**Temperature robot for data centres**

**Who needs it and why**
- Data-centre operators cool whole rooms because they cannot see where the heat stands. They need air temperatures along each aisle, at several heights.
- The product is a small self-driving robot: a round base with a telescopic sensor mast.

**Measuring**
- Four air readings at once beside a rack: the lowest at 0.9 m or below, the highest at 1.8 m or above, neighbours at most 0.5 m apart.
- A camera looks up at the ceiling from above the racks, which are 2.0 m tall.
- Mast up within 15 s.
- Room for a further 0.3 kg of sensors at the top.

**Size and driving**
- At most 1.1 m tall with the mast down, and 11 kg.
- Turns on the spot within a 500 mm circle.
- At least 0.25 m/s with the mast down; crosses 15 mm door thresholds.
- Runs 2 hours on a charge. Charges from our 24 V, 2.4 A supply, at a dock or by plug.

**Safety**
- Stands with the mast up and the extra sensors on when tilted 10° any way.
- Stops before an open floor tile.
- Survives running head-on into a rack at full speed.
- At most 140 N on a trapped finger (ISO/TS 15066).
- Emergency stop to ISO 13850, in a standard 22 mm panel hole.
- Working state visible from all sides.

**Must carry**
- Four wireless thermometers, 38 x 40 x 14 mm, 22 g each, with their own cells.
- USB camera, 41 x 43 mm, about 100 g, four M2 threads on a 28 mm square.
- Computer, 115 x 111 x 35 mm, 550 g.

**Environment**
- Indoors, dry, smooth raised floor, moving air.

**Volume and cost**
- 10 a year.
- About €3,000 each for parts and workshop time, with any special tools paid off in the first year.

## Design

## What 2 m of reach asks of a 1.1 m robot

With the mast down the top may stand at 1,100 mm; with it up the camera must clear 2,000. The mast must therefore grow by at least 900 mm. If neighbouring sections carry their thermometers one above the other, each raised gap is at least one stroke plus a 40 mm case.

| Moving sections | Stroke each | Result |
|---|---|---|
| None, fixed pole | – | breaks the 1.1 m limit |
| Two | 450 mm | gaps of at least 490 mm, with the cases touching when lowered; no slack left |
| Three | 300 mm | works, but one section or the tower must take an extra thermometer |
| Four | 225 mm or more | one thermometer to a section; even gaps |

I choose four sections of 270 mm stroke, and accept the extra joint. The robot is 993 mm tall lowered and 2,073 mm raised. The thermometers then stand at 773, 1,170, 1,586 and 1,999 mm.

## Standing up to a 10° tilt

Steered wheels need room to turn, so two driven wheels on a central axle do the steering. On a given circle, three floor contacts leave half its radius to the nearest tipping edge; four leave 0.71 of it. I use wheels 230 mm apart and a caster at each end. With a caster turned inward its contact is 117 mm from the axle, and the nearest edge is 115 x 117 / 164 = 82 mm from the centre. At 10° the centre of mass must stay below 82 / tan 10° = 465 mm. Batteries and computer therefore lie low, and the 400 g deck battery sits at the rear against the tower's weight.

Four contacts rock on an uneven floor, so the wheels hang on sprung arms. Normally the arms rest on their up stops. When a caster stands on a lip they leave them, and the springs alone resist roll with only 16 Nm/rad, against some 36 by which the raised mast topples. Both arms are therefore pinned to one 6 mm stainless bar, which is also their pivot. It twists at 56 Nm/rad, which gives 56 x (230/84)² = about 420 Nm/rad in roll.

## Thresholds and open tiles

A 76 mm wheel meets a 15 mm edge with a lever of √(38² − 23²) = 30 mm. With all 9.8 kg on the two wheels and none on the casters, each needs 48 N x 0.030 m = 1.45 Nm. The motor gives 40 mNm at its current limit; 56:1 gearing with a third lost leaves 1.5 Nm. This is tight; if the climb fails, the reduction must go above 56:1. The tyres have 24 lugs to hook the edge.

A 30 mm caster roller cannot climb a 15 mm step, which is as high as its own radius. Skids beside each caster lift it and leave a step of 2.5 mm.

Floor sensors lead the front caster's contact by 51 mm when it trails, but by only 35 just after reversing; until it has swung round, the controller must hold 0.1 m/s. From 0.3 m/s, at 1.5 m/s² and with 20 ms to react, the robot stops in 36 mm. With the mast up it runs at 0.1 m/s.

A sprung bumper leads the drum by 15 mm and moves 14. Its two springs take 0.46 J; the robot brings ½ x 9.8 x 0.3² = 0.44 J.

## One motor for four sections

A motor on each upper section would put three more 172 g units, 0.5 kg, on the mast. Instead one belt moves the first section, and a cord over two sheaves lifts each next one. All rise together and sink by their own weight.

- **Force needed:** the sections ask for an estimated 35 N at the belt. The spare sensors move four times as far as the belt, so they add 4 x 0.3 x 9.81 = 12 N. In all, 47 N.
- **Force given:** the worm gearmotor's 0.7 Nm on a 15-tooth T5 pulley (11.9 mm radius) gives 59 N, rated at 50. Friction must come out of the difference, or briefly out of the 110 N peak.
- **Speed:** 20 rpm x 75 mm = 25 mm/s, so 270 mm takes 11 s.
- **Holding:** the worm locks itself, so there is no brake.
- **Fingers:** the bridge's current limit holds the force to 110 N upward. Downward it allows 37 N, plus up to 47 N of weight.

The fixed tower is two 35 x 10 x 2 channels with screwed diagonals. It stands on two milled cheeks that also hold the pulley shaft's bearings. The moving rails are 70 x 30, 55 x 25, 40 x 20 and 25 x 15 mm tubes with 1.5 mm walls. Each step leaves 6 mm at the sides for a guide strip and the cord, and 1 mm front and rear, which nylon screws take up. Raised, the rails overlap by 170 to 200 mm.

## Making ten without injection moulds

At ten a year the cost aim is €30,000 for a whole year's robots. An injection mould for a 356 mm chassis would take much of that, so the chassis is printed in two halves. The rails come from stock tube for the same reason, not from dies of our own. The tyre, the lid and the hot-bent sheets get simple form tools.

| Pieces | Material | Process and what it asks |
|---|---|---|
| Chassis tub, forks, carriers | PETG | printed; flat seats, pointed roofs on lying bores |
| Drum, bumper skin | ABS sheet | cut flat, bent hot; one seam in the drum |
| Lid | ABS | formed over a tool; 3° draft |
| Light ring | acrylic | cut and routed |
| Decks, braces, sheave plates | aluminium 5052 | cut from sheet |
| Mast rails, tower channels | aluminium 6063 | sawn, drilled; outer three rails slotted |
| Cheeks, belt clamp | aluminium 6061 | milled |
| Gear cases, feet, carriage | acetal | milled; slides without grease |
| Shafts, axles, roll bar | stainless 303 | turned, or sawn from bar |
| Tyres | natural rubber | moulded |

Motors, belt, pulleys, bearings, batteries, sensors, relays and switches are bought.

## Power and the cable that must grow

A 32 Wh pack drives the chassis, and a 72 Wh pack feeds computer, lift and light. The emergency stop has two contacts, one for each board, and each contact cuts the coils of two relays in series. With a single relay, one welded contact would leave the motors live; the second costs 20 x 10.5 mm of board. At restart the controller first reads that the line between the two is dead, then closes the first and reads that the motors' line is still dead. Only then does it close the second. Two charging pads lie under the front of the floor, and a charging socket sits at the rear.

The camera's cable hangs in three loops tied to the section tops and the belt head. The lowest is 630 mm long for ties that end 560 mm apart.

## Building it and getting back in

1. Join the tub halves; fit casters, skids, sensors and bumper, then the wheel modules on their common bar.
2. Fit battery, main board and rear panel, then the two decks on standoffs.
3. Build the lift drive on the bench and screw it down. Add the tower channels.
4. Nest the mast on the bench, lower it into the tower, then fit guides, head, belt and bracing.
5. Lower drum and lid over the mast; add thermometers and camera last.

For service the lid lifts off its magnets and passes over the mast once the stop lead is unplugged and the thermometer clips are unscrewed. The chassis battery has its own hatch below.

## Verdict on the brief

| Target | Verdict |
|---|---|
| Four heights, gaps | met: 773 (limit 900) to 1,999 mm (at least 1,800), largest gap 416 of 500 |
| Camera above 2.0 m | met: 2,073 mm |
| Up in 15 s | to be tested: 11 s if friction adds no more than 12 N to the 47 |
| 0.3 kg extra | to be tested: 47 N of 50 rated, before friction; a mount for them must still be drawn |
| Height, mass | met: 993 of 1,100 mm; 9.5 kg estimated, of 11 |
| 500 mm turning circle | met: 430 mm over the bumper |
| 0.25 m/s | met: 0.3, where 5,200 rpm / 56 allows 0.37 |
| 15 mm threshold | to be tested: 3 mm under the skirt, 2.5 under the pads; torque tight |
| 2 hours | to be tested: the packs allow the chassis 16 W and the deck 36 W, against some 25 W in all |
| 24 V charging | to be tested: pads and socket are there, but the two chargers give out up to 50 W of the supply's 58; if they and the diodes lose over 7.5 W, the charging current must come down. The dock isn't in the model yet |
| 10° tilt | to be tested: about 11° estimated |
| Open tile, collision | to be tested: 36 of 51 mm; 0.44 of 0.46 J |
| 140 N on a finger | to be tested: 110 N set |
| Emergency stop | panel hole met: 22.5 mm, within 22.3 to 22.7; ISO 13850 to be tested: latching switch, restart by command, two relays in series on each board and a check of both at restart; performance level to be worked out |
| Visible state | met: light ring all round the top, lit over 356° and 2 mm proud of the drum |
| Thermometers, camera, computer | met: clips 38.4 mm wide for 38, M2 screws on a 28 mm square, 60 mm between decks for 35 |
| Moving air | to be worked out: its push on the raised mast, and whether the robot's own heat reaches the lowest thermometer |
| €3,000 | not costed; printing, stock tube and cut sheet serve it, but parts, hours and form tools must be priced before release |

The carriage passes the lid's opening at about 7 mm, and only the limited force guards that place. Coming down, the carriage presses with up to 37 + 47 = 84 N of the 140 allowed, which must still be measured at the lid's edge. I keep the opening small, since a wider one would let a hand in to the carriage's lower stop.

Trade-offs I accept: the bumper covers 120° at the front, so reversing is slow. The side play of four joints lets the camera lean by a centimetre or so. The slots in the outer three rails cost twisting stiffness.

design.py (build123d, millimetres) builds the pieces and their assembly, and ends with product, the parts list, where each made piece names the folder of its shop programs. Its other words: bodies: what moves as one, the first standing still; joins: how the copies of a body hold; joints: a tree, each at 0 in the pose drawn; stops: copies that meet at the end of a range; couples: gears, screws, belts and cables; rolls: how it runs on the floor; springs: their two ends; cables: drawn only; order: each copy with the way it comes from, and how far; show: about six seconds of the product at work; along: threaded on before the wire is fixed; yearly: how many are made in a year; spec: the ratings, loads, sizes and flows of such a product; drives: what moves each axis; tools: tool points with their payload. Part 1 of 4:

FILE: design.py
"""Data-centre temperature robot: a two-wheel chassis in a drum, with a four-stage sensor mast.

The robot drives toward -y; its left is +x. Angles about the drum are counted from +x.
"""

from functools import cache
from math import acos, cos, pi, radians, sin, sqrt, tan

from build123d import *


FRONT, REAR, LEFT, RIGHT = -90, 90, 0, 180
SIDES = (1, -1)
PITCH = {2: 0.4, 2.5: 0.45, 3: 0.5, 4: 0.7, 5: 0.8}
CLEAR = {2: 2.4, 2.5: 2.9, 3: 3.4, 4: 4.5, 5: 5.5}
SINK, WASHER_T = {3: 6.9, 4: 9.2}, {3: 0.5, 4: 0.8}
INSERT_HOLE = {3: 4, 5: 6}
PILOT = 2.3  # for 2.9 tapping screws
LEAD_IN = 0.4
DRILL_POINT = 0.3  # its length, in diameters
GLUE_GAP = 0.1
NEST, NEST_PLAY = 1, 0.15  # glued sensors lie in pockets so deep
PIN_GRIP, SEAT_GRIP, METAL_GRIP = 0.03, 0.06, 0.01  # interference: pins and bushes, seats in plastic, seats in metal
MAGNET_D, MAGNET_H, MAGNET_HOLE = 6, 3, 5.8
BEARING_W = 5
BEARINGS = {"624": (4, 6.9, 13), "625": (5, 8.5, 16), "686": (6, 8.2, 13), "688": (8, 10.6, 16)}  # bore, inner ring, outside
CLINCH = {4: (5.4, 7.9), 5: (6.4, 8.7)}  # hole, body

# Drum, light ring and lid
DRUM_R, DRUM_T, SKIRT_Z, DRUM_TOP = 200, 3, 18, 298  # skirt, floor and gear cases clear a 15 mm threshold by 3
DRUM_IN = DRUM_R - DRUM_T
SEAM_AT, SEAM_HALF = RIGHT, 0.05  # degrees
BUMPER_HALF, BUMPER_TOP = 60, 126
WINDOW_R = 4
DRUM_WINDOWS = [  # middle, half angle, from z, to z
    (FRONT, BUMPER_HALF, 0, BUMPER_TOP + 2),
    (FRONT, 40, 100, 192),
    (REAR, 60, 38, 165),  # its sill lies below all the rear panel's plugs
    (LEFT, 12, 0, 75),
    (RIGHT, 12, 0, 75),
]
RING_Z, RING_T, RING_IN = 282, 3, 174  # ring carrier
LEDGE_H, LEDGE_HALF = 12, 175  # under the ring carrier, open at the light strip's lead
LEDGE_Z = RING_Z - LEDGE_H
STRAP_HALF, STRAP_Z = 4, (80, LEDGE_Z)
RING_LEAD_AT, RING_LEAD_R, RING_LEAD_D = 20, 195.5, 5
LIGHT_W, LIGHT_T, LIGHTS = 8, 0.5, 36
DIFFUSER_IN, DIFFUSER_T = 190, 15
DIFFUSER_FOOT, DIFFUSER_REBATE = 194, 9  # it stands on the ring carrier, and the light strip lies in its rebate
MAGNET_R, MAGNET_ANGLES = 181, (45, 135, 225, 315)
LID_Z = RING_Z + 2 * RING_T + GLUE_GAP
LID_R, LID_H, LID_CROWN, LID_SHOULDER, LID_WALL, LID_DRAFT = 189, 27, 1200, 7, 2.4, 3
LID_TOP = LID_Z + LID_H
LID_SHEET = 3
LID_HOLE_D, LID_HOLE_Y = 110, -24
STOP_Y, STOP_HOLE_D, STOP_D, STOP_TRAVEL = 158, 22.5, 32, 4  # IEC 60947-5-1 panel hole for a 22 mm switch
STOP_TILT, STOP_SEAL_T, STOP_SEAL_SQUEEZE = 7.6, 1.2, 0.2

# Chassis: tub, covers and sensors
TUB_R, TUB_HALF_W, TUB_T, TUB_WALL, TUB_TOP = 178, 162, 3, 4, 87  # flat sides, so that each half fits the printer
FLOOR_Z = SKIRT_Z + TUB_T
SPLIT_Y, FLANGE_T, FLANGE_TOP = 56, 4, 45
TUB_BOLT_X, TUB_BOLT_Z = (-110, -45, 45, 110), 37
RIB_T, RIB_H, BOSS_D = 3, 8, 9
POST_R, POST_ANGLES, POST_BOSS_D = 150, (35, 145, 215, 325), 15
POST_BORE, POST_SEAT_Z = 9.4, 77  # four screws from below hold all that stands on the chassis
TOP_T = 3
NOSE_Y, NOSE_T = -110, 4
OVAL_Y, OVAL_L, OVAL_W, OVAL_T = -151, 58, 14, 2
PANEL_HALF, PANEL_Z, PANEL_EARS, PANEL_EAR_R, PANEL_EAR_T = 58, 30, (62, 118), 166, 4
SOCKET_R, SOCKET_PAD = 175, 2.5
SOCKETS = {  # angle, height, cut-out width and height, face width and height
    "first outlet": (REAR - 10, 62, 10, 12, 14, 16),  # Mini-Fit, four ways
    "second outlet": (REAR + 2, 62, 10, 12, 14, 16),
    "port": (REAR + 18, 56, 41, 11, 53, 12.5),  # D-sub 25
    "usb": (REAR + 33, 56, 12, 11, 16, 15),  # USB type B
    "switch": (REAR + 42, 56, 19, 12.7, 21, 15),  # its tabs have a clear way to the main board, beside the post
}
JACK_AT, JACK_Z, JACK_D = REAR + 50, 50, 8
PANEL_TIE_ANGLES, PANEL_TIE_Z = (REAR + 13, REAR + 40), 79  # two ties hold the grey cable to the panel, inside the drum
PACK = (74, 68, 19)  # 4S1P of 18650 cells
BAY_WALL, BAY_ROOF, BAY_PLAY = 3, 2, 0.3
PLUG_ROOM, PACK_SOCKET, PACK_SOCKET_Y = (40, 12), (10, 6, 13, 9), 41  # the pack is unplugged through its hatch
STOP_SOCKET, STOP_SOCKET_AT = (8, 8, 11, 11), (25, 135)  # the lid's lead is unplugged through the rear window
SOCKET_DEPTH, SOCKET_PROUD, SOCKET_BARB, PLUG_L = 12, 3, 0.5, 12
USB_PROUD, USB_PLUG_L = 2, 16
COVER_EARS, COVER_SCREW_X = (100, 12), 44
MAIN_BOARD, MAIN_SHIFT, MAIN_HOLES, MAIN_Z, BOARD_T = (122, 108), (0, 14), (112, 68), 51, 1.6
PAD_AT, PAD_W, PAD_T = (52, -92), 20, 0.5  # charging pads
RANGER_ANGLES, RANGER_R, RANGER_Z, RANGER, RANGER_HOLES = (FRONT - 44, FRONT, FRONT + 44), 165, 77, (30, 13), 37
RECEIVER_ANGLES = (FRONT - 22, FRONT + 22)  # two docking receivers look level through the bumper's band, and give the dock's bearing
CLIFF_ANGLES = [end + a for end in (FRONT, REAR) for a in (-40, 0, 40)]  # either way, a floor sensor leads the caster by 51 and each tyre by 129
CLIFF_R, CLIFF = 168, (16, 9, 8)
HALL, HALL_SPOT = (25.5, 11, 3), 9.5  # it senses so far from its middle
FORK_SENSOR, FORK_SENSOR_GAP, FORK_SENSOR_Y = (22, 6, 12), 12, 6.2  # the guide screw's head breaks its beam
SENSOR_PLUGS = ("right floor", "right range", "right bumper", "right dock", "middle floor", "middle range", "left dock", "left bumper", "left range", "left floor")
REAR_PLUGS = ("left rear floor", "middle rear floor", "right rear floor")
MAIN_PLUGS = {  # keyed plugs on the board: x, y, turn
    **{name: (10 * k - 45, -33, 0) for k, name in enumerate(SENSOR_PLUGS)}, **{name: (49 - 10 * k, 63, 0) for k, name in enumerate(REAR_PLUGS)},
    "right wheel": (-55, -6, 270), "right drop": (-55, -21, 270), "left wheel": (55, -6, 90), "left drop": (55, -21, 90), "stop": (55, 14, 90),
    "usb": (-44, 33, 0), "port": (-30, 33, 0), "switch": (-7, 33, 0), "battery": (5, 33, 0), "second outlet": (21, 33, 0), "first outlet": (39, 33, 0),
    "jack": (-55, 45, 270), "pads": (-55, 55, 270),
}
PLUG_TOP = 7
RELAY, MAIN_RELAYS, POWER_RELAYS = (20, 10.5, 16), [(-14, 0), (14, 0)], [(12, -10), (36, -10)]  # two in series on each board, so that one welded contact leaves no motor live
TIE_MOUNT, TIE_SADDLE = (12, 12, 1), 3.5
WAY_Y, WAY_D, GROMMET_BORE = 72, 26, 22  # cable way through top plate and decks
SIDE_WAYS = [(-60, 75), (108, 0)]  # through the upper deck

# Bumper
BAND_Z, BAND_HALF, BAND_EDGE, BAND_LAP, BAND_T = (69, 96), 57.5, 58.5, 6, 2
BAND_OUT = DRUM_IN - GLUE_GAP
BAND_IN = BAND_OUT - BAND_T
BAND_SCREWS, BAND_SCREW_Z = [FRONT + 22 * k + 11 for k in range(-3, 3)], 84
BUMPER_PROUD, BUMPER_TRAVEL = 15, 14  # it leads the drum by more than its stroke, and trips after 1.7
GUIDE_X, GUIDE_Z, GUIDE_W, FRAME_H, FRAME_IN = 50, 56, 18, 20, 182
GUIDE_D, GUIDE_L, GUIDE_BACK, GUIDE_PLAY = 6, 80, -110, 0.04  # ISO 7379 shoulder screw
GUIDE_TOP, GUIDE_WEB = GUIDE_Z + 11, 6
LINEAR_D, LINEAR_L, LINEAR_SEAT = 12, 19, 12.2  # two LM6UU to a screw, so that no push at an edge locks the bumper; glued in line on the screws
FRAME_Y = GUIDE_BACK - GUIDE_L
BUMPER_SPRING = dict(wire=1, outer=10.5, active_coils=6, free_length=27.5, fitted_length=26)

# Casters
CASTER_Y, TRAIL, ROLLER_D, ROLLER_W, ROLLER_PIN = 125, 8, 30, 16, 4
FORK_TOP, FORK_BRIDGE, FORK_LEG, FORK_GAP, FORK_W = 40, 8, 4.5, 17, 16
CUP_IN, CUP_D, CUP_FLANGE_D, CUP_PCD, CUP_SEAT_Z, CUP_FLANGE_T = 50, 55, 74, 65, 27, 3
CUP_CEILING = FORK_TOP + 1
CUP_SCREWS = (90, 210, 330)
SWIVEL_Z, CIRCLIP_GROOVE, CIRCLIP_GROOVE_W, CIRCLIP_T = CUP_CEILING + 2, 16.8, 1.1, 1  # DIN 472 16
# A skid on either side of each caster lifts it onto a 15 mm threshold, forward or back, and leaves the roller a step of only SKID_CLEAR.
SKID_X, SKID_W, SKID_L, SKID_HEEL, SKID_TIP, SKID_CLEAR = 34, 11, 96, 8, 1, 2.5
SKID_SCREW_Y, SKID_SEAT = 26, 3

# Wheel modules. A module's own x runs forward from the axle, its z outward from the gear room's floor.
TRACK, WHEEL_D, WHEEL_W, HUB_D = 230, 76, 20, 62
TREADS, TREAD_GAP, TREAD_DEPTH = 24, 4.5, 3  # the lugs hook over a threshold's edge
AXLE_Z = WHEEL_D / 2
FINE, COARSE, PINION_TEETH, WHEEL_TEETH, OUTPUT_TEETH, SHIFT, BACKLASH = 0.6, 0.8, 12, 48, 42, 0.3, 0.06  # 56:1
SECOND_X = COARSE * (PINION_TEETH + OUTPUT_TEETH) / 2
FIRST_X = SECOND_X + FINE * (PINION_TEETH + WHEEL_TEETH) / 2
MOTOR_X = FIRST_X + FINE * (PINION_TEETH + WHEEL_TEETH) / 2
PIVOT_X, NOSE_X, TAIL_X, SPRING_X = 84, 98, -37, -30
CASE_X, CASE_R, CASE_FLOOR, CASE_ROOM, NOSE_HALF, TAIL_HALF = 88, 20, 6, 18, 8, 6
CASE_W = CASE_ROOM + 2 * CASE_FLOOR
GEAR_ROOMS = [(0, 18), (SECOND_X, 15.5), (FIRST_X, 15.5), (MOTOR_X, 11.5)]  # x, radius
CASE_SCREWS, CASE_DOWELS = [(-22.5, 0), (54, 16), (54, -16)], [(30.5, 16.5), (30.5, -16.5)]
DOWEL_D, DOWEL_L, DOWEL_HOLE, CASE_SINK_D, CASE_SCREW_SINK, CASE_THREAD = 3, 8, 6, 6, 3.2, 9
BUSH_D, BUSH_L, JOURNAL_D, END_PLAY, NECK_D = 6, 4, 2.96, 0.1, 4.5
MOTOR_D, MOTOR_L, MOTOR_PILOT, MOTOR_SHAFT, MOTOR_SCREW_Y, ENCODER_L = 28, 38, 10, 3, 8, 8
SEAT_D, GEAR_FACE, GEAR_HUB_D, GEAR_L, PINION_FACE = 5, 4, 10, 5, 5
FIRST_Z, SECOND_Z, OUTPUT_Z = 0.5, 6, 11.5  # where each gear wheel begins
OUTPUT_SEAT_D, OUTPUT_FACE, AXLE_D, AXLE_END, AXLE_FLAT, AXLE_VENT = 7, 5, 6, 40, 0.75, 10
HUB_Z = TRACK / 2 - WHEEL_W / 2 - CASE_X + CASE_ROOM / 2
HUB_WEB = 2.5
PIVOT_D, LUG_T, LUG_PLAY, DROP = 6, 4.7, 0.3, 9
# Both arms are pinned to one anti-roll bar, which is also their pivot. Off the up stops it holds the robot upright with some 400 Nm/rad, against the mast's 36.
ROLL_BAR_L, ROLL_BAR_PLAY, TWIST = 2 * (CASE_X + CASE_W / 2 + LUG_PLAY + LUG_T), 0.03, 2  # a hanging wheel's spring twists it by so many degrees
CROSS_PIN_D, CROSS_PIN_L = 2.5, 14
MOTOR_SLOT = 18  # in the tub's floor, for the motor of a wheel that hangs
CARRIER_Z, CARRIER_T, CARRIER_SCREWS = 66, 7, [(-12, -107), (12, -107), (0, 45)]
LIFT_MAGNET_X, SWITCH_GAP = 47, 1.6  # the switch lets go at 11 of the wheel's 13 of drop; a 15 mm threshold takes 8
LIFT_SWITCH_X = LIFT_MAGNET_X - HALL_SPOT
# The weight rests on the up stops. The springs give 21 N at each tyre, 17 on a threshold: enough to climb it, and too little to lift a caster with the mast up.
WHEEL_SPRING = dict(wire=0.9, outer=13, active_coils=11, free_length=62, fitted_length=CARRIER_Z - AXLE_Z - TAIL_HALF)

# Decks and what they carry
HEX_AF, LOW_POST, HIGH_POST, STUD_UP = 8, 14, 60, 7  # steel studs join the standoffs through the lower deck
DECK_R, DECK_HALF_W, DECK_HALF_L, DECK_CORNER = 178, 152, 106, 8
LOW_DECK_Z, LOW_DECK_T, HIGH_DECK_T = TUB_TOP + TOP_T + LOW_POST, 3, 4
LOW_DECK_TOP = LOW_DECK_Z + LOW_DECK_T
HIGH_DECK_Z = LOW_DECK_TOP + HIGH_POST
DECK_TOP = HIGH_DECK_Z + HIGH_DECK_T
BRACKET_R, BRACKET_IN, BRACKET_HALF, BRACKET_T, BRACKET_H = 168, 160, 4, 5, 32
BRACKET_HOLE, BRACKET_POST_HALF = 5.5, 1.5  # the hole is wide for the rolled drum's error; the post carries the ring ledge
PIP_D, PIP_L, PIP_PLAY, PIP_Z = 3, 1.2, 0.2, (8, 24)  # two pips in blind holes place each bracket in the drum
COMPUTER, COMPUTER_AT, COMPUTER_HOLES, COMPUTER_PORTS = (115, 111, 35), (-78, -8), 95, (-30, -10, 10, 30)
BIG_PACK, BIG_PACK_AT = (74, 68, 38), (70, 50)  # at the rear, against the tower's weight
FOAM_T, FOAM_FREE = 2, 3
HOLD_W, HOLD_T, HOLD_EAR, HOLD_LIP, HOLD_PLAY = 25, 1.5, 16, 14, 0.3
POWER_BOARD, POWER_SHIFT, POWER_HOLES, POWER_AT, POWER_POST = (134, 76), (-12, 0), (100, 66), (70, -40), 10
POWER_PLUGS = {  # x, y, turn
    "battery": (-30, -30, 0), "computer": (-49, -10, 90), "usb": (-49, 4, 90), "stop": (-49, 16, 90), "chassis": (-36, 31, 0),
    "low limit": (-22, 31, 0), "high limit": (-11, 31, 0), "lift": (6, 31, 180), "light": (38, 31, 0),
}
RADIO, RADIO_AT = (60, 40, 15), (-85, 30)
VENTS, VENT_D = [(-95, -45), (70, 62)], 40
GRIP_AT = (28, 10)  # a tie under the upper deck takes the grey cable's pull off the power board
KEY_HOLE_D = 8  # in the upper deck, over the battery strap's screws

# Tower and lift drive
TOWER_Y, TOWER_HALF, CHANNEL_W, CHANNEL_H, CHANNEL_T = -43.5, 29, 35, 10, 2
TOWER_Z, TOWER_TOP = 215, 755
TOWER_FRONT = TOWER_Y - CHANNEL_W / 2
NODE_X, NODE_TOP, NODE_PITCH, BRACES, BRACE_W, BRACE_T = 23.5, 738, 93, 5, 11, 1.5
NODES = [(-NODE_X * (-1) ** k, NODE_TOP - k * NODE_PITCH) for k in range(BRACES + 1)]
BAR_ENDS = [(-x, z) for x, z in (NODES[0], NODES[-1])]
WEB_HOLE = (0, NODE_TOP - NODE_PITCH)
FOOT_W, FOOT_T, FOOT_HOLES, FOOT_DOWEL_Y, FOOT_DOWEL_D = 80, 6, 60, 30, 4
CHEEK_SCREW_Y, TONGUE_SCREW_Y, TONGUE_SCREW_Z, TONGUE_TOP, SHOULDER_D = 11, 8, 229, 243, 13
CHEEK_Z, CHEEK_X = DECK_TOP + FOOT_T, TOWER_HALF - CHANNEL_H / 2
BELT_W, BELT_T, BELT_PITCH, PULLEY_TEETH, PULLEY_D, FLANGE_D = 20, 1, 5, 15, 23, 28  # T5
BELT_L, TOOTH_GAP, TOOTH_DEPTH = 1250, 2.5, 1.2
DRIVE_Z = 197
IDLER_Z = DRIVE_Z + (BELT_L - PULLEY_TEETH * BELT_PITCH) / 2  # the idler is toothed like the pulley
PULLEY_SET_X, COUPLING_SET_X, COUPLING_D, COUPLING_END, LIFT_SHAFT_D, SHAFT_FLAT = 15, 38, 14, 44, 6, 0.5
SET_D, PULLEY_HUB = 4, (16, 18.5)
CLIP_X, CLIP_T, CLIP_GROOVE = -30, 0.7, 6  # DIN 6799 6
MOUNT_X, MOUNT_T, MOUNT_Y, MOUNT_H, MOUNT_L, MOUNT_SCREW_X = 46, 2, (-17, 33), 43, 46, 83
WORM_HOLES = [(y, z) for y in (-9, 24) for z in (-9, 9)]
MOUNT_SCREW_Y, MOUNT_SLOT, MOUNT_BORE, WORM_HOLE_D = (-7, 23), 2, 10, 3.8  # slots and wide holes let the motor follow its shaft
HEAD_W, HEAD_L, HEAD_T, HEAD_BEND, HEAD_TOP, HEAD_Z = 42, 20, 3, 4, 812, 732
HEAD_SCREW_Z, HEAD_SLOT = (738, 748), 4  # the slots give the belt 4 of slack to close it and 4 to tension it
IDLER_W, IDLER_FLANGE, SLEEVE_D, SLEEVE_BORE = 24, 1.5, 6.5, 4.2
END_STOP_L, END_STOP_H, END_STOP_SCREW_Y, BUFFER_H = 30, 12, 8, 3
LIMIT_NEST, LIMIT_CORNER = 0.5, 1.3  # pockets for the limit switches

# Mast: stages 1 to 4, from the outside in
# The rails are stock aluminium tubes, 70 x 30, 55 x 25, 40 x 20 and 25 x 15, each x 1.5, coated cream; the outer three are slotted at the rear.
# The plays take the tubes' tolerance and their coat. Front to back no rail touches the next: nylon screws are set to it as glides.
STAGES, STROKE, MAST_Y = (1, 2, 3, 4), 270, -5
HANG, OVERTRAVEL = 5, 10  # the upper stages hang on their cords, so far from their buffers and their strips
RAIL_W, RAIL_D = {1: 70, 2: 55, 3: 40, 4: 25}, {1: 30, 2: 25, 3: 20, 4: 15}
RAIL_WALL, RAIL_LIP, RAIL_CORNER, RAIL_PLAY = 1.5, 14, 2, 0.4
RAIL_GAP, STRIP_T = (RAIL_D[1] - RAIL_D[2]) / 2 - RAIL_WALL, (RAIL_W[1] - RAIL_W[2]) / 2 - RAIL_WALL - RAIL_PLAY
RAIL_Z = {k: 220 + 50 * k for k in STAGES}
RAIL_TOP = {1: 760, 2: 830, 3: 890, 4: 950}
RAIL_FRONT = {k: MAST_Y - RAIL_D[k] / 2 for k in STAGES}
RAIL_BACK = {k: MAST_Y + RAIL_D[k] / 2 for k in STAGES}
FLUTE_IN, FLUTE_DEPTH = 5.5, 0.5  # V-grooves in front and rear, so far from a rail's sides
PLUG_H, PLUG_PLAY, SLIDER_H, SLIDER_PLAY = {1: 20, 2: 20, 3: 20, 4: 50}, 0.25, 15, 0.35
RAIL_SCREWS = {**{k: [(s * (RAIL_W[k] / 2 - 10.5), 10) for s in SIDES] for k in STAGES[:3]}, 4: [(0, 7), (0, 44)]}  # x, height
TIE_H, TIE_T, TIE_END = 12, 1.5, 3.25
CARRIAGE_H, NECK_HALF, WING_IN, CARRIAGE_CORNER, CARRIAGE_PLAY = 24, 15.8, 20, 3.2, 0.2
RELIEF_D, RELIEF_DEPTH = 4.2, 1.5  # a groove in each wing passes the tips of the bracing's screws
LIGHTENING = {1: (14, 14), 2: (9.5, 8)}  # x and size of two holes in a stage's foot
CARRIAGE_Z = RAIL_Z[1] - CARRIAGE_H
BELT_BACK_Y = TOWER_Y + PULLEY_D / 2 + BELT_T
CLAMP, CLAMP_HOLES, CLAMP_BAR, CLAMP_BAR_Y = (33, 52, 4), (26, 12), (12, 3), 20
SHEAVE_D, SHEAVE_W, SHEAVE_GROOVE, SHEAVE_AHEAD, SHEAVE_UP, SHEAVE_GAP = 12, 4, 10, 1.8, 7, 2.5
CORD_D, CORD_HOLE = 0.8, 1.5  # braided aramid, 600 N
CORD_IN = SHEAVE_GAP + SHEAVE_W / 2  # from a rail's side
CORD_RUN = (SHEAVE_GROOVE + CORD_D) / 2  # from the sheave's axis
KEEPER_D, KEEPER_HOLE, KEEPER_L, KEEPER_GAP = 2, 1.98, 10, 0.3  # a pin over each sheave keeps a slack cord in the groove
KEEPER_UP = SHEAVE_UP + SHEAVE_D / 2 + KEEPER_GAP + KEEPER_D / 2
PEG_SHANK, PEG_THREAD, PEG_DRUM, PEG_HEAD, PEG_CORD_Z = 14, 6.5, (5, 7), (7, 3), 2  # a sheave's axle, which also winds up the next cord
ADJUSTER_AT, ADJUSTER_L, ADJUSTER_OUT, ADJUSTER_BORE = (33.5, -25.5), 16, 8, 1  # hollow screws under the steadies set the first cord
PLATE_T, PLATE_Y, PLATE_Z, PLATE_EAR = 2, (-6.5, 15), (-15, 12), 17.5  # from the rail's top front corner
STRIP_W, STRIP_Y, STRIP_SCREW_Z = 8, 10.5, (-4.5, -11)
STEADY_H, STEADY_X, STEADY_Y, STEADY_HOOK, FINGER_GAP = 16, 42, (-36, 13), 3, 25
STEADY_Z = RAIL_TOP[1] + PLATE_Z[0] - FINGER_GAP - STEADY_H  # a little low, for a finger's room under the first sheave plates (ISO 13854)
STEADY_SCREW_Y, STEADY_SCREW_Z = -31, (STEADY_Z + 4, STEADY_Z + STEADY_H - 4)
STRIP_L = {k: RAIL_TOP[k] - RAIL_Z[k + 1] - STROKE - OVERTRAVEL for k in STAGES[:3]}  # each strip keeps the next stage from pulling out
GLIDE_IN, GLIDE_DOWN, GLIDE_L, GLIDE_PLAY = 11, 28, 4, 0.1  # from a rail's side and top
METER, METER_AT = (38, 40, 14), {1: (1, 503), 2: (-1, 630), 3: (1, 776), 4: (0, 919)}  # side, height
METER_CLIP_H, METER_CLIP_T, METER_CLIP_BASE, METER_BARB = 24, 1.2, 3, 0.6
CLIP_FOOT, CLIP_SCREW_Y, CLIP_PILOT = (6, 20, 8), 6, 3.2  # the clips unscrew, so that the lid passes over the mast; the screws' tips place the feet
CAMERA, CAMERA_PLATE_T, CAMERA_HOLES, BEZEL_D, LENS_D, CAMERA_TOP = (41, 43, 18), 9, 28, 40, 26, 993
CAMERA_PLUG_H, CAMERA_SCREW_DOWN, LENS_H, USB_Y = 18, 9, 4, 8
CASE_SEAM, CAMERA_SEAM_Z, METER_SEAM_Z = 0.5, 12, 5
CAMERA_CABLE_D, DECK_CABLE_D = 3.2, 5
METER_VENTS, METER_VENT_D = [(-3, 8), (3, 8)], 2.5

UP, DOWN = (0, 0, 1), (0, 0, -1)
AHEAD, BEHIND = (0, -1, 0), (0, 1, 0)
LOW, HIGH = (Align.CENTER, Align.CENTER, Align.MIN), (Align.CENTER, Align.CENTER, Align.MAX)
CUT = Mode.SUBTRACT


# Places and common features

def at(x, y, z, way=UP, along=None):
    """A place whose z points along way."""
    return Plane((x, y, z), x_dir=along, z_dir=way).location


def polar(r, angle):
    return r * cos(radians(angle)), r * sin(radians(angle))


def outward(r, angle, z, sign=1):
    """A place on the drum's circle whose z points out (or in) and whose y points up."""
    return at(*polar(r, angle), z, (*polar(sign, angle), 0), (*polar(sign, angle + 90), 0))


def grid(size, centre=(0, 0)):
    """The four corners of a rectangle."""
    return [(centre[0] + a * size[0] / 2, centre[1] + b * size[1] / 2) for a in SIDES for b in SIDES]


def on(points, z, way=UP):
    return [at(x, y, z, way) for x, y in points]


def each(frames, *places):
    return [frame * place for frame in frames for place in places]


def block(x, y, z, mode=Mode.ADD):
    """A box between two values on each axis."""
    with Locations((sum(x) / 2, sum(y) / 2, sum(z) / 2)):
        Box(abs(x[1] - x[0]), abs(y[1] - y[0]), abs(z[1] - z[0]), mode=mode)


def about(middle, size):
    return middle - size / 2, middle + size / 2


def bosses(places, d, height):
    with Locations(*places):
        Cylinder(d / 2, height, align=LOW)


def holes(places, d, depth):
    """Holes that go in against each place's z."""
    with Locations(*places):
        Cylinder(d / 2, depth, align=HIGH, mode=CUT)


def tapped(places, d, depth):
    """Blind threads; the core hole runs on for three pitches."""
    holes(places, d, depth)
    holes(places, d - PITCH[d], depth + 3 * PITCH[d])


def lead_ins(places, d):
    with Locations(*places):
        Cone(d / 2 - LEAD_IN, d / 2 + LEAD_IN, 2 * LEAD_IN, align=HIGH, mode=CUT)


def countersunk(places, d, depth):
    with Locations(*places):
        CounterSinkHole(CLEAR[d] / 2, SINK[d] / 2, depth, 90)


def nests(places, size):
    """Pockets for glued sensors; each place is a sensor's seat, with z toward the sensor."""
    with Locations(*places):
        Box(size[0] + 2 * NEST_PLAY, size[1] + 2 * NEST_PLAY, NEST, align=LOW, mode=CUT)


def outline(corners):
    """A sketch through corners (x, y) or (x, y, radius)."""
    with BuildSketch() as sketch:
        Polygon(*[c[:2] for c in corners], align=None)
        for c in corners:
            if len(c) > 2:
                fillet(sketch.vertices().sort_by_distance((*c[:2], 0))[0], c[2])
    return sketch.sketch


def both_sides(half):
    """Corners of the half at +x, and their mirror images."""
    return half + [(-c[0], *c[1:]) for c in reversed(half)]


def raise_up(sketch, z, mode=Mode.ADD):
    extrude(Pos(0, 0, z[0]) * sketch, z[1] - z[0], dir=UP, mode=mode)


def sector(radii, middle, half):
    with BuildSketch() as sketch:
        with BuildLine():
            inner, outer = [CenterArc((0, 0), r, middle - half, 2 * half) for r in radii]
            Line(inner @ 0, outer @ 0)
            Line(inner @ 1, outer @ 1)
        make_face()
    return sketch.sketch


def spin(profile, mode=Mode.ADD):
    """Revolves corners (radius, z) about z."""
    revolve(Plane.XZ * outline(profile), Axis.Z, mode=mode)


def tube(outside, bore, length):
    with BuildPart() as part:
        Cylinder(outside / 2, length, align=LOW)
        Cylinder(bore / 2, length, align=LOW, mode=CUT)
    return part.part


def window(middle, half, z0, z1):
    """What a round-cornered opening takes out of a rolled wall."""
    with BuildPart() as part:
        raise_up(sector((DRUM_IN - 5, DRUM_R + 5), middle, half), (z0, z1))
        fillet([e for e in part.edges().filter_by(GeomType.LINE) if abs(e.tangent_at(0).Z) < 0.5], WINDOW_R)
    return part.part


def teeth(module, count, shift):
    """Involute gear outline of 20 degrees, with a tooth on +x."""
    pressure, pitch = radians(20), module * count / 2
    base, tip, root = pitch * cos(pressure), pitch + module * (1 + shift), pitch - module * (1.25 - shift)

    def flank(r):
        roll = acos(min(base / r, 1))
        half = (pi / 2 + 2 * shift * tan(pressure) - BACKLASH / module) / count + tan(pressure) - pressure - tan(roll) + roll
        return half * 180 / pi

    start, step, edges = max(base, root), 360 / count, []
    for k in range(count):
        for side in SIDES:
            edges.append(Edge.make_three_point_arc(*[polar(r, k * step + side * flank(r)) for r in (start, (start + tip) / 2, tip)]))
            if root < start:
                edges.append(Edge.make_line(*[polar(r, k * step + side * flank(r)) for r in (root, start)]))
        edges.append(Edge.make_three_point_arc(*[polar(tip, k * step + s * flank(tip)) for s in (-1, 0, 1)]))
        edges.append(Edge.make_three_point_arc(*[polar(root, k * step + a) for a in (flank(root), step / 2, step - flank(root))]))
    return Face(Wire.combine(edges)[0])


# Drum, light ring and lid

PIP_HOLES = [outward(DRUM_IN, a, DECK_TOP + z, -1) for a in POST_ANGLES for z in PIP_Z]


def make_drum():
    with BuildPart() as drum:
        raise_up(sector((DRUM_IN, DRUM_R), SEAM_AT - 180, 180 - SEAM_HALF), (SKIRT_Z, DRUM_TOP))
        for opening in DRUM_WINDOWS:
            add(window(*opening), mode=CUT)
        holes(each(PIP_HOLES, Pos(0, 0, 1)), PIP_D, PIP_L + 1)
        with Locations(*each(PIP_HOLES, Pos(0, 0, -PIP_L) * Rot(180, 0, 0))):
            Cone(PIP_D / 2, 0, DRILL_POINT * PIP_D, align=LOW, mode=CUT)
    return drum.part


def make_seam_strap():
    with BuildPart() as strap:
        raise_up(sector((DRUM_IN - DRUM_T, DRUM_IN), SEAM_AT, STRAP_HALF), STRAP_Z)
    return strap.part


def make_drum_bracket():
    wall = (DRUM_IN - BRACKET_T, DRUM_IN)
    with BuildPart() as bracket:
        raise_up(sector((BRACKET_IN, DRUM_IN), REAR, BRACKET_HALF), (0, BRACKET_T))
        raise_up(sector(wall, REAR, BRACKET_HALF), (0, BRACKET_H))
        raise_up(sector(wall, REAR, BRACKET_POST_HALF), (BRACKET_H, LEDGE_Z - DECK_TOP))
        gusset = outline([(BRACKET_R + 7, BRACKET_T), (DRUM_IN - 1, BRACKET_T), (DRUM_IN - 1, BRACKET_H), (DRUM_IN - BRACKET_T, BRACKET_H)])
        extrude(Plane.YZ * gusset, 2, both=True)
        bosses([outward(DRUM_IN - 1, REAR, z) for z in PIP_Z], PIP_D - PIP_PLAY, 1 + PIP_L - PIP_PLAY)
        holes([at(0, BRACKET_R, BRACKET_T)], BRACKET_HOLE, BRACKET_T)
    return bracket.part


MAGNET_POINTS = [polar(MAGNET_R, a) for a in MAGNET_ANGLES]


def make_ring_carrier():
    with BuildPart() as ring:
        with BuildSketch():
            Circle(DRUM_IN - GLUE_GAP)
            Circle(RING_IN, mode=CUT)
        extrude(amount=RING_T)
        holes(on(MAGNET_POINTS, RING_T), MAGNET_D + GLUE_GAP, RING_T)
        holes(on([polar(RING_LEAD_R, RING_LEAD_AT)], RING_T), RING_LEAD_D, RING_T)
    return ring.part


def make_ring_ledge():
    with BuildPart() as ledge:
        raise_up(sector((DRUM_IN - DRUM_T, DRUM_IN), RING_LEAD_AT + 180, LEDGE_HALF), (LEDGE_Z, RING_Z))
    return ledge.part


def make_diffuser():
    with BuildPart() as diffuser:
        with BuildSketch():
            Circle(DRUM_IN - GLUE_GAP)
            Circle(DIFFUSER_IN, mode=CUT)
        extrude(amount=DIFFUSER_T)
        with BuildSketch():
            Circle(DRUM_IN)
            Circle(DIFFUSER_FOOT, mode=CUT)
        extrude(amount=DIFFUSER_REBATE, mode=CUT)
    return diffuser.part


def make_lid_ring():
    with BuildPart() as ring:
        with BuildSketch():
            Circle(LID_R)
            Circle(RING_IN, mode=CUT)
        extrude(amount=RING_T)
        holes(on(MAGNET_POINTS, RING_T), MAGNET_D + GLUE_GAP, RING_T)
    return ring.part


def dome(inset, below=0):
    """The lid's solid shape, inset from its outer face, with the rim at z = 0."""
    crown, rim, slope = LID_CROWN - inset, LID_R - inset, tan(radians(LID_DRAFT))
    centre = LID_H - LID_CROWN
    corner = rim - slope * (centre + sqrt(crown**2 - rim**2))
    knee = (corner, centre + sqrt(crown**2 - corner**2))
    with BuildPart() as part:
        with BuildSketch(Plane.XZ) as section:
            with BuildLine():
                Polyline((0, centre + crown), (0, -below), (rim + slope * below, -below), knee)
                RadiusArc(knee, (0, centre + crown), -crown)
            make_face()
            fillet(section.vertices().sort_by_distance((*knee, 0))[0], LID_SHOULDER - inset)
        revolve(axis=Axis.Z)
    return part.part


STOP_SEAT = at(0, STOP_Y, LID_TOP - LID_CROWN + sqrt(LID_CROWN**2 - STOP_Y**2), (0, *polar(1, 90 - STOP_TILT)), (1, 0, 0))


def make_lid():
    with BuildPart() as lid:
        add(dome(0))
        add(dome(LID_WALL, below=1), mode=CUT)
        holes([at(0, LID_HOLE_Y, LID_H + 1)], LID_HOLE_D, 15)
        holes([Pos(0, 0, -LID_Z) * STOP_SEAT * Pos(0, 0, 2)], STOP_HOLE_D, 8)
    return lid.part


# Chassis

POST_POINTS = [polar(POST_R, a) for a in POST_ANGLES]
CUP_POINTS = [polar(CUP_PCD / 2, a) for a in CUP_SCREWS]
CASTERS = [Rot(0, 0, a) * Pos(0, -CASTER_Y, 0) for a in (0, 180)]
CUP_BOSSES = [c * Pos(x, y, 0) for c in CASTERS for x, y in CUP_POINTS]
CARRIER_POINTS = [(s * CASE_X + x, y) for s in SIDES for x, y in CARRIER_SCREWS]
EAR_POINTS = [polar(PANEL_EAR_R, a) for a in PANEL_EARS]
RANGERS, RECEIVERS = [[outward(RANGER_R, a, RANGER_Z) for a in angles] for angles in (RANGER_ANGLES, RECEIVER_ANGLES)]
RANGER_SCREWS = [r * at(s * RANGER_HOLES / 2, 0, 0, DOWN) for r in RANGERS + RECEIVERS for s in SIDES]
CLIFFS = [Rot(0, 0, a) * Pos(CLIFF_R, 0, FLOOR_Z - NEST) * Rot(0, 0, 90) for a in CLIFF_ANGLES]
COVER_POINTS = [(s * COVER_SCREW_X, 0) for s in SIDES]
BAY, BAY_H = [side + 2 * BAY_PLAY for side in PACK[:2]], PACK[2] + FOAM_T
BAY_OUT = [side + 2 * BAY_WALL for side in BAY]
PLUG_ROOM_END = BAY[1] / 2 + PLUG_ROOM[1]
PACK_SOCKET_SEAT = at(PLUG_ROOM[0] / 2, PACK_SOCKET_Y, FLOOR_Z + BAY_H / 2, (-1, 0, 0), UP)
SKIDS = each(CASTERS, *on([(s * SKID_X, 0) for s in SIDES], SKIRT_Z))
SKID_POINTS = [(0, s * SKID_SCREW_Y) for s in SIDES]
LINEAR_Y = (FRAME_Y + BUMPER_SPRING["fitted_length"], GUIDE_BACK - LINEAR_L)  # where each ball bushing begins
PEDESTAL_Z = GUIDE_Z - FORK_SENSOR[2] + 3
BUMP_SENSORS = on([(s * GUIDE_X, GUIDE_BACK + FORK_SENSOR_Y) for s in SIDES], PEDESTAL_Z)


def tub_plan(inset=0):
    with BuildSketch() as plan:
        Circle(TUB_R - inset)
        Rectangle(2 * (TUB_HALF_W - inset), 2 * TUB_R, mode=Mode.INTERSECT)
    return plan.sketch


def cover_plan(play=0):
    with BuildSketch() as plan:
        RectangleRounded(PACK[0] + 2 * play, PACK[1] + 2 * play, 2)
        RectangleRounded(COVER_EARS[0] + 2 * play, COVER_EARS[1] + 2 * play, 2)
        with Locations((0, PLUG_ROOM_END / 2)):
            RectangleRounded(PLUG_ROOM[0] - 2 * (BAY_PLAY - play), PLUG_ROOM_END - 2 * (BAY_PLAY - play), 2)
    return plan.sketch


def tub_shell(caster, skids, cliffs, y):
    """Floor, wall, joining flange, ribs, post bosses, and the seats of caster, skids and floor sensors, of the tub's half between two values of y."""
    side = 1 if y[0] == SPLIT_Y else -1
    posts = [p for p in POST_POINTS if p[1] * side > 0]
    cup, seat = [caster * Pos(x, y, 0) for x, y in CUP_POINTS], POST_SEAT_Z - (POST_BORE - SINK[4]) / 2
    with BuildPart() as tub:
        raise_up(tub_plan(), (SKIRT_Z, TUB_TOP))
        raise_up(tub_plan(TUB_WALL), (FLOOR_Z, TUB_TOP), CUT)
        block(about(0, 2 * TUB_HALF_W - TUB_T), (SPLIT_Y, SPLIT_Y + side * FLANGE_T), (FLOOR_Z, FLANGE_TOP))
        for x, post_y in posts:
            block((x, x / abs(x) * (sqrt(TUB_R**2 - post_y**2) - TUB_T / 2)), about(post_y, RIB_T), (FLOOR_Z, CARRIER_Z if side < 0 else PANEL_Z))
        bosses(on(posts, FLOOR_Z), POST_BOSS_D, TUB_TOP - FLOOR_Z)
        bosses([c * Pos(0, 0, FLOOR_Z) for c in cup], BOSS_D, CUP_SEAT_Z - FLOOR_Z)
        bosses(each(skids, *on(SKID_POINTS, TUB_T)), BOSS_D - 1.5, 5)
        block(about(0, 2 * TUB_R), y, (0, TUB_TOP), Mode.INTERSECT)
        with Locations(*on(posts, SKIRT_Z, DOWN)):
            CounterBoreHole(CLEAR[4] / 2, POST_BORE / 2, seat - SKIRT_Z, TUB_TOP)
        with Locations(*on(posts, seat)):
            Cone(POST_BORE / 2, 0, POST_BORE / 2, align=LOW, mode=CUT)
        holes(each(skids, *on(SKID_POINTS, 0, DOWN)), PILOT, FLANGE_TOP)
        holes([c * Pos(0, 0, CUP_SEAT_Z) for c in cup], PILOT, 7.5)
        holes([caster * Pos(0, 0, CUP_SEAT_Z)], CUP_D + 0.4, CUP_SEAT_Z)
        holes([at(x, SPLIT_Y + FLANGE_T, TUB_BOLT_Z, BEHIND) for x in TUB_BOLT_X], CLEAR[4], 2 * FLANGE_T)
        nests(cliffs, CLIFF)
        with Locations(*cliffs):
            Box(CLIFF[0] - 4, CLIFF[1] - 4, TUB_T, align=HIGH, mode=CUT)
    return tub.part


def teardrop(d):
    """A lying bore, whose pointed roof prints without support."""
    with BuildSketch() as sketch:
        Circle(d / 2)
        Rectangle(d / 2, d / 2, rotation=45, align=Align.MIN)
    return sketch.sketch


def make_front_tub():
    well_x, well_y = TRACK / 2 + WHEEL_W / 2 + 3, CARRIER_SCREWS[0][1]
    case_x, rib_top = about(CASE_X, CASE_W + 2 * LUG_T + 4), FLOOR_Z + RIB_H
    seat, seat_z = TUB_R - RANGER_R - 2, TUB_TOP - RANGER_Z
    mouth, flare = FRAME_Y + BUMPER_TRAVEL, GUIDE_Z - GUIDE_W / 2
    guide = outline(both_sides([(GUIDE_WEB / 2, SKIRT_Z), (GUIDE_WEB / 2, flare - (GUIDE_W - GUIDE_WEB) / 2), (GUIDE_W / 2, flare), (GUIDE_W / 2, GUIDE_TOP)]))
    with BuildPart() as tub:
        add(tub_shell(CASTERS[0], SKIDS[:2], CLIFFS[:3], (-TUB_R, SPLIT_Y)))
        for s in SIDES:
            # Wheel well, with the bosses for the module
            block(about(s * (well_x + RIB_T), RIB_T), (well_y, SPLIT_Y), (FLOOR_Z, CARRIER_Z))
            block((s * case_x[0], s * (well_x + 2 * RIB_T)), about(well_y, RIB_T), (FLOOR_Z, CARRIER_Z))
            block(about(s * CASE_X, RIB_T), (CARRIER_SCREWS[2][1], SPLIT_Y), (FLOOR_Z, CARRIER_Z))
            block((s * case_x[0], s * case_x[1]), (-NOSE_X - 3, -TAIL_X + 3), (0, FLOOR_Z), CUT)
            block((s * CASE_X, s * well_x), about(0, WHEEL_D + 4), (0, FLOOR_Z), CUT)
            block((s * 24, s * CASE_X), about(-MOTOR_X, MOTOR_SLOT), (0, FLOOR_Z), CUT)
            # Bumper guide, and the pedestal of its sensor
            extrude(Pos(s * GUIDE_X, mouth, 0) * (Plane.XZ * guide), GUIDE_BACK - mouth, dir=BEHIND)
            block(about(s * GUIDE_X, FORK_SENSOR[0] + 4), (GUIDE_BACK, GUIDE_BACK + 2 * FORK_SENSOR_Y), (FLOOR_Z, PEDESTAL_Z + NEST))
            # Floor ribs
            block(about(s * 18, RIB_T), (-CASTER_Y + CUP_FLANGE_D / 2 + 1, SPLIT_Y), (FLOOR_Z, rib_top))
            block((s * well_x + s * RIB_T, s * TUB_HALF_W - s), about(0, RIB_T), (FLOOR_Z, CARRIER_Z))
        bosses(on(CARRIER_POINTS, FLOOR_Z), BOSS_D, CARRIER_Z - FLOOR_Z)
        holes(on(CARRIER_POINTS, CARRIER_Z), PILOT, 12)
        # Seat and opening of the battery bay, under the main board
        block(about(0, BAY_OUT[0]), about(0, BAY_OUT[1] + 2 * BAY_PLAY), (FLOOR_Z, rib_top), CUT)
        block(about(0, PLUG_ROOM[0]), (0, PLUG_ROOM_END + BAY_WALL + BAY_PLAY), (FLOOR_Z, rib_top), CUT)
        raise_up(cover_plan(BAY_PLAY), (SKIRT_Z, FLOOR_Z), CUT)
        bosses(on(grid(MAIN_HOLES), FLOOR_Z), BOSS_D - 1.5, MAIN_Z - FLOOR_Z)
        holes(on(grid(MAIN_HOLES), MAIN_Z), PILOT, 10)
        # Seats and windows of the sensors
        for place in RANGERS + RECEIVERS:
            section = outline([(seat_z, 0), (seat_z, seat), (-seat_z - seat, seat), (-seat_z, 0)])
            extrude(place * (Plane.YZ * section), RANGER_HOLES / 2 + 5, both=True)
            with Locations(place * Pos(0, -RANGER[1] / 2 - 0.3, 0)):
                Box(RANGER[0] + 0.6, 2 * seat_z, seat + 3, align=(Align.CENTER, Align.MIN, Align.MIN), mode=CUT)
        holes(RANGER_SCREWS, PILOT, 9.5)
        nests(BUMP_SENSORS, FORK_SENSOR)
        # Bores of the bumper guides
        for s in SIDES:
            for start, end, d in ((mouth, LINEAR_Y[0] + LINEAR_L, LINEAR_SEAT), (LINEAR_Y[1], GUIDE_BACK, LINEAR_SEAT), (mouth, GUIDE_BACK, GUIDE_D + 2)):
                extrude(Pos(s * GUIDE_X, start, GUIDE_Z) * (Plane.XZ * teardrop(d)), end - start, dir=BEHIND, mode=CUT)
        holes(on([(s * PAD_AT[0], PAD_AT[1]) for s in SIDES], FLOOR_Z), 4, TUB_T)
    return tub.part


def make_rear_tub():
    with BuildPart() as tub:
        add(tub_shell(CASTERS[1], SKIDS[2:], CLIFFS[3:], (SPLIT_Y, TUB_R)))
        raise_up(sector((TUB_R - TUB_WALL - 1, TUB_R + 1), REAR, PANEL_HALF + 0.1), (PANEL_Z, TUB_TOP), CUT)
        for s in SIDES:
            block(about(s * 70, RIB_T), (SPLIT_Y, sqrt(TUB_R**2 - 70**2) - 2), (FLOOR_Z, FLOOR_Z + RIB_H))
        bosses(on(EAR_POINTS, FLOOR_Z), BOSS_D, PANEL_Z - FLOOR_Z)
        holes(on(EAR_POINTS, PANEL_Z), PILOT, 10)
    return tub.part


SOCKET_SEATS = {name: outward(SOCKET_R, angle, z) for name, (angle, z, *_) in SOCKETS.items()}
JACK_SEAT = outward(SOCKET_R, JACK_AT, JACK_Z)
PANEL_TIES = [outward(TUB_R - NEST, a, PANEL_TIE_Z) for a in PANEL_TIE_ANGLES]


def make_rear_panel():
    with BuildPart() as panel:
        raise_up(sector((TUB_R - TUB_T, TUB_R), REAR, PANEL_HALF), (PANEL_Z, TUB_TOP))
        for angle in PANEL_EARS:
            raise_up(sector((PANEL_EAR_R - 6, TUB_R), angle, 2.5), (PANEL_Z, PANEL_Z + PANEL_EAR_T))
        holes(on(EAR_POINTS, PANEL_Z + PANEL_EAR_T), CLEAR[3], PANEL_EAR_T)
        for name, (_, _, w, h, face_w, face_h) in SOCKETS.items():
            with Locations(SOCKET_SEATS[name] * Pos(0, 0, -SOCKET_PAD)):
                Box(face_w + 5, face_h + 5, SOCKET_PAD + 0.5, align=LOW)
                Box(w + 0.2, h + 0.2, SOCKET_PAD, align=LOW, mode=CUT)
            with Locations(SOCKET_SEATS[name]):
                Box(face_w + 1, face_h + 1, 2 * TUB_T, align=LOW, mode=CUT)
        bosses([JACK_SEAT * Pos(0, 0, -SOCKET_PAD)], JACK_D + 8, SOCKET_PAD + 1)
        holes([JACK_SEAT], JACK_D + 0.3, SOCKET_PAD)
        holes([JACK_SEAT * Pos(0, 0, 2 * TUB_T)], JACK_D + 4, 2 * TUB_T)
        nests(PANEL_TIES, TIE_MOUNT)
    return panel.part

def make_top_plate():
    with BuildPart() as plate:
        raise_up(tub_plan(), (0, TOP_T))
        holes(on(POST_POINTS, TOP_T), CLEAR[4], TOP_T)
        holes([at(0, WAY_Y, TOP_T)], WAY_D, TOP_T)
        with Locations(STOP_SOCKET_AT):
            Box(STOP_SOCKET[0] + 0.2, STOP_SOCKET[1] + 0.2, TOP_T, align=LOW, mode=CUT)
    return plate.part


def make_nose_cover():
    with BuildPart() as cover:
        spin([(0, 0), (TUB_R, 0), (TUB_R, 1), (TUB_R - 12, NOSE_T, 40), (0, NOSE_T)])
        block(about(0, 2 * TUB_R), (NOSE_Y, TUB_R), (0, NOSE_T), CUT)
        with BuildSketch(Plane.XY.offset(NOSE_T)):
            with Locations((0, OVAL_Y)):
                RectangleRounded(OVAL_L + 0.4, OVAL_W + 0.4, 5.2)
        extrude(amount=-OVAL_T, mode=CUT)
    return cover.part


def make_oval_window():
    with BuildPart() as oval:
        with BuildSketch():
            RectangleRounded(OVAL_L, OVAL_W, 5)
        extrude(amount=OVAL_T)
    return oval.part


def make_battery_cover():
    with BuildPart() as cover:
        raise_up(cover_plan(), (0, TUB_T))
        countersunk(on(COVER_POINTS, 0, DOWN), 3, TUB_T)
    return cover.part


def make_battery_bay():
    """Open below; the pack's plug and its socket lie in a room behind the pack."""
    with BuildPart() as bay:
        with BuildSketch():
            RectangleRounded(*BAY_OUT, BAY_WALL)
            RectangleRounded(COVER_EARS[0], COVER_EARS[1] - 1, 2)
            RectangleRounded(PLUG_ROOM[0] + 2 * BAY_WALL, PLUG_ROOM_END + BAY_WALL, BAY_WALL, align=(Align.CENTER, Align.MIN))
        extrude(amount=BAY_H + BAY_ROOF)
        block(about(0, BAY[0]), about(0, BAY[1]), (0, BAY_H), CUT)
        block(about(0, PLUG_ROOM[0]), (0, PLUG_ROOM_END), (0, BAY_H), CUT)
        with Locations(Pos(0, 0, -FLOOR_Z) * PACK_SOCKET_SEAT):
            Box(PACK_SOCKET[0] + 0.2, PACK_SOCKET[1] + 0.2, BAY_WALL, align=HIGH, mode=CUT)
        holes(on(COVER_POINTS, 0, DOWN), INSERT_HOLE[3], 9)
    return bay.part


def make_skid():
    """Its origin lies under the floor, beside the caster's swivel."""
    height = SKIRT_Z - SKID_CLEAR
    with BuildPart() as skid:
        extrude(Plane.YZ * outline(both_sides([(SKID_L / 2, 0), (SKID_L / 2, -SKID_TIP), (SKID_HEEL / 2, -height, 15)])), SKID_W / 2, both=True)
        with Locations(*on(SKID_POINTS, -height, DOWN)):
            CounterBoreHole(CLEAR[3] / 2, 3.2, height - SKID_SEAT, height)
    return skid.part


def make_charging_pad():
    with BuildPart() as pad:
        with BuildSketch():
            RectangleRounded(PAD_W, PAD_W, 3)
        extrude(amount=PAD_T)
    return pad.part


def bare_board(size, shift, pitch):
    """Its origin lies between its four holes."""
    with BuildPart() as board:
        with BuildSketch():
            with Locations(shift):
                RectangleRounded(*size, 3)
        extrude(amount=BOARD_T)
        holes(on(grid(pitch), BOARD_T), 3.2, BOARD_T)
    return board.part


def make_main_board():
    return bare_board(MAIN_BOARD, MAIN_SHIFT, MAIN_HOLES)


def make_power_board():
    return bare_board(POWER_BOARD, POWER_SHIFT, POWER_HOLES)


# Bumper. Skin, band and frame have their origins on their own axis, which lies ahead of the drum's.

BAND_SCREW_SEATS = [outward(BAND_OUT, a, BAND_SCREW_Z) for a in BAND_SCREWS]


def make_bumper_skin():
    with BuildPart() as skin:
        raise_up(sector((DRUM_IN, DRUM_R), FRONT, BUMPER_HALF), (SKIRT_Z, BUMPER_TOP))
        add(window(FRONT, BAND_HALF, *BAND_Z), mode=CUT)
    return skin.part


def make_bumper_band():
    with BuildPart() as band:
        raise_up(sector((BAND_IN, BAND_OUT), FRONT, BAND_EDGE), (BAND_Z[0] - BAND_LAP, BAND_Z[1] + BAND_LAP))
        holes([s * Pos(0, 0, 1) for s in BAND_SCREW_SEATS], CLEAR[3], BAND_T + 2)
    return band.part


def make_bumper_frame():
    z, post_half, seat_y = about(GUIDE_Z, FRAME_H), 2.4, FRAME_Y + BUMPER_PROUD
    with BuildPart() as frame:
        raise_up(sector((FRAME_IN, BAND_IN), FRONT, BAND_SCREWS[-1] - FRONT + post_half), z)
        for angle in BAND_SCREWS:
            raise_up(sector((FRAME_IN, BAND_IN), angle, post_half), (z[1], BAND_SCREW_Z + 6))
        for s in SIDES:
            block(about(s * GUIDE_X, GUIDE_W), (seat_y - 9, seat_y), z)
            block(about(s * GUIDE_X, GUIDE_W + 4), (seat_y, seat_y + 9), z, CUT)
        holes([at(s * GUIDE_X, seat_y, GUIDE_Z, BEHIND) for s in SIDES], INSERT_HOLE[5], 10.5)
        holes(BAND_SCREW_SEATS, PILOT, 11)
    return frame.part


# Casters

CUP_TOP = SWIVEL_Z + 2 * BEARING_W + 2
CUP_BOSS_D, CUP_NECK_D, CUP_ROOF = 24, 12, 3
CUP_OUTSIDE = [(CUP_D / 2 - LEAD_IN, SKIRT_Z), (CUP_D / 2, SKIRT_Z + LEAD_IN), (CUP_D / 2, CUP_SEAT_Z), (CUP_FLANGE_D / 2, CUP_SEAT_Z),
               (CUP_FLANGE_D / 2, CUP_SEAT_Z + CUP_FLANGE_T), (CUP_D / 2, CUP_SEAT_Z + CUP_FLANGE_T), (CUP_D / 2, CUP_CEILING + CUP_ROOF),
               (CUP_BOSS_D / 2, CUP_CEILING + CUP_ROOF), (CUP_BOSS_D / 2, CUP_TOP)]
CUP_SEAT_D = BEARINGS["625"][2] - SEAT_GRIP
CUP_INSIDE = [(CUP_IN / 2, SKIRT_Z), (CUP_IN / 2, CUP_CEILING), (CUP_SEAT_D / 2 + LEAD_IN, CUP_CEILING), (CUP_SEAT_D / 2, CUP_CEILING + LEAD_IN),
              (CUP_SEAT_D / 2, CUP_TOP - 2), (CUP_NECK_D / 2, CUP_TOP - 2), (CUP_NECK_D / 2, CUP_TOP)]
ROLLER_BORE, ROLLER_END_D = ROLLER_PIN + 0.1, 25


def make_caster_cup():
    with BuildPart() as cup:
        spin(CUP_OUTSIDE + CUP_INSIDE[::-1])
        holes([at(0, 0, SWIVEL_Z)], CIRCLIP_GROOVE, CIRCLIP_GROOVE_W)
        holes(on(CUP_POINTS, CUP_SEAT_Z + CUP_FLANGE_T), CLEAR[3], CUP_FLANGE_T)
    return cup.part


def make_caster_fork():
    half, eye = FORK_GAP / 2 + FORK_LEG, (TRAIL, ROLLER_D / 2)
    with BuildPart() as fork:
        with BuildSketch(Plane.YZ):
            with Locations(eye):
                Circle(6)
            Polygon((-FORK_W / 2, FORK_TOP), (-FORK_W / 2, FORK_TOP - FORK_BRIDGE), (TRAIL - 5, eye[1] - 3), (TRAIL + 6, eye[1]), (FORK_W / 2, FORK_TOP), align=None)
        extrude(amount=half, both=True)
        block(about(0, FORK_GAP), about(0, 2 * ROLLER_D), (0, FORK_TOP - FORK_BRIDGE), CUT)
        holes([at(0, 0, FORK_TOP)], INSERT_HOLE[5], FORK_BRIDGE)
        holes([at(half, *eye, (1, 0, 0))], ROLLER_PIN + GLUE_GAP, 2 * half)
    return fork.part


def make_caster_roller():
    with BuildPart() as roller:
        with BuildSketch(Plane.XZ):
            with BuildLine():
                ThreePointArc((ROLLER_END_D / 2, 0), (ROLLER_D / 2, ROLLER_W / 2), (ROLLER_END_D / 2, ROLLER_W))
                Polyline((ROLLER_END_D / 2, ROLLER_W), (ROLLER_BORE / 2, ROLLER_W), (ROLLER_BORE / 2, 0), (ROLLER_END_D / 2, 0))
            make_face()
        revolve(axis=Axis.Z)
    return roller.part


# Wheel modules

BUSH_POINTS = [(FIRST_X, 0), (SECOND_X, 0)]
MOTOR_SCREWS = [(MOTOR_X, s * MOTOR_SCREW_Y) for s in SIDES]
AXLE_SEAT_D = BEARINGS["686"][2] - SEAT_GRIP
JOURNAL_L = BUSH_L - 0.5
CROSS_PIN_HOLE = at(PIVOT_X, NOSE_HALF, CASE_ROOM / 2, BEHIND)
ROLL_BAR_HOLES = [at(PIVOT_D / 2, 0, s * CASE_X, (1, 0, 0)) for s in SIDES]


def case_plan():
    half = [(0, CASE_R), (MOTOR_X + 3, CASE_R, 6), (PIVOT_X - 8, NOSE_HALF, 6), (NOSE_X, NOSE_HALF, 3)]
    with BuildSketch() as plan:
        Circle(CASE_R)
        add(outline([(c[0], -c[1], *c[2:]) for c in half] + half[::-1]))
        with Locations((TAIL_X / 2, 0)):
            RectangleRounded(-TAIL_X, 2 * TAIL_HALF, 1)
        fillet([v for v in plan.vertices() if abs(v.X + sqrt(CASE_R**2 - TAIL_HALF**2)) < 0.01], 4.5)
    return plan.sketch


def gear_room():
    with BuildSketch() as room:
        for x, r in GEAR_ROOMS:
            with Locations((x, 0)):
                Circle(r)
        fillet([v for v in room.vertices() if abs(v.Y) > 1], 2)
    return room.sketch


def make_gear_case():
    with BuildPart() as case:
        raise_up(case_plan(), (-CASE_FLOOR, CASE_ROOM))
        raise_up(gear_room(), (0, CASE_ROOM), CUT)
        holes([at(0, 0, 0)], AXLE_SEAT_D, BEARING_W)
        lead_ins([at(0, 0, 0)], AXLE_SEAT_D)
        holes([at(0, 0, 0)], AXLE_VENT, CASE_FLOOR)
        holes(on(BUSH_POINTS, 0), BUSH_D - PIN_GRIP, BUSH_L)
        holes([at(MOTOR_X, 0, 0)], MOTOR_PILOT, CASE_FLOOR)
        holes(on(MOTOR_SCREWS, 0), CLEAR[2.5], CASE_FLOOR)
        holes([at(PIVOT_X, 0, CASE_ROOM)], PIVOT_D + ROLL_BAR_PLAY, CASE_W)
        holes([CROSS_PIN_HOLE], CROSS_PIN_D, 2 * NOSE_HALF)
        holes(on(CASE_DOWELS, CASE_ROOM), DOWEL_D - PIN_GRIP, DOWEL_HOLE)
        tapped(on(CASE_SCREWS, CASE_ROOM), 3, CASE_THREAD)
        holes([at(SPRING_X, TAIL_HALF, CASE_ROOM / 2, BEHIND)], 5, 2 * TAIL_HALF)
        holes([at(LIFT_MAGNET_X, s * CASE_R, CASE_ROOM / 2, (0, s, 0)) for s in SIDES], MAGNET_HOLE, MAGNET_H)
    return case.part
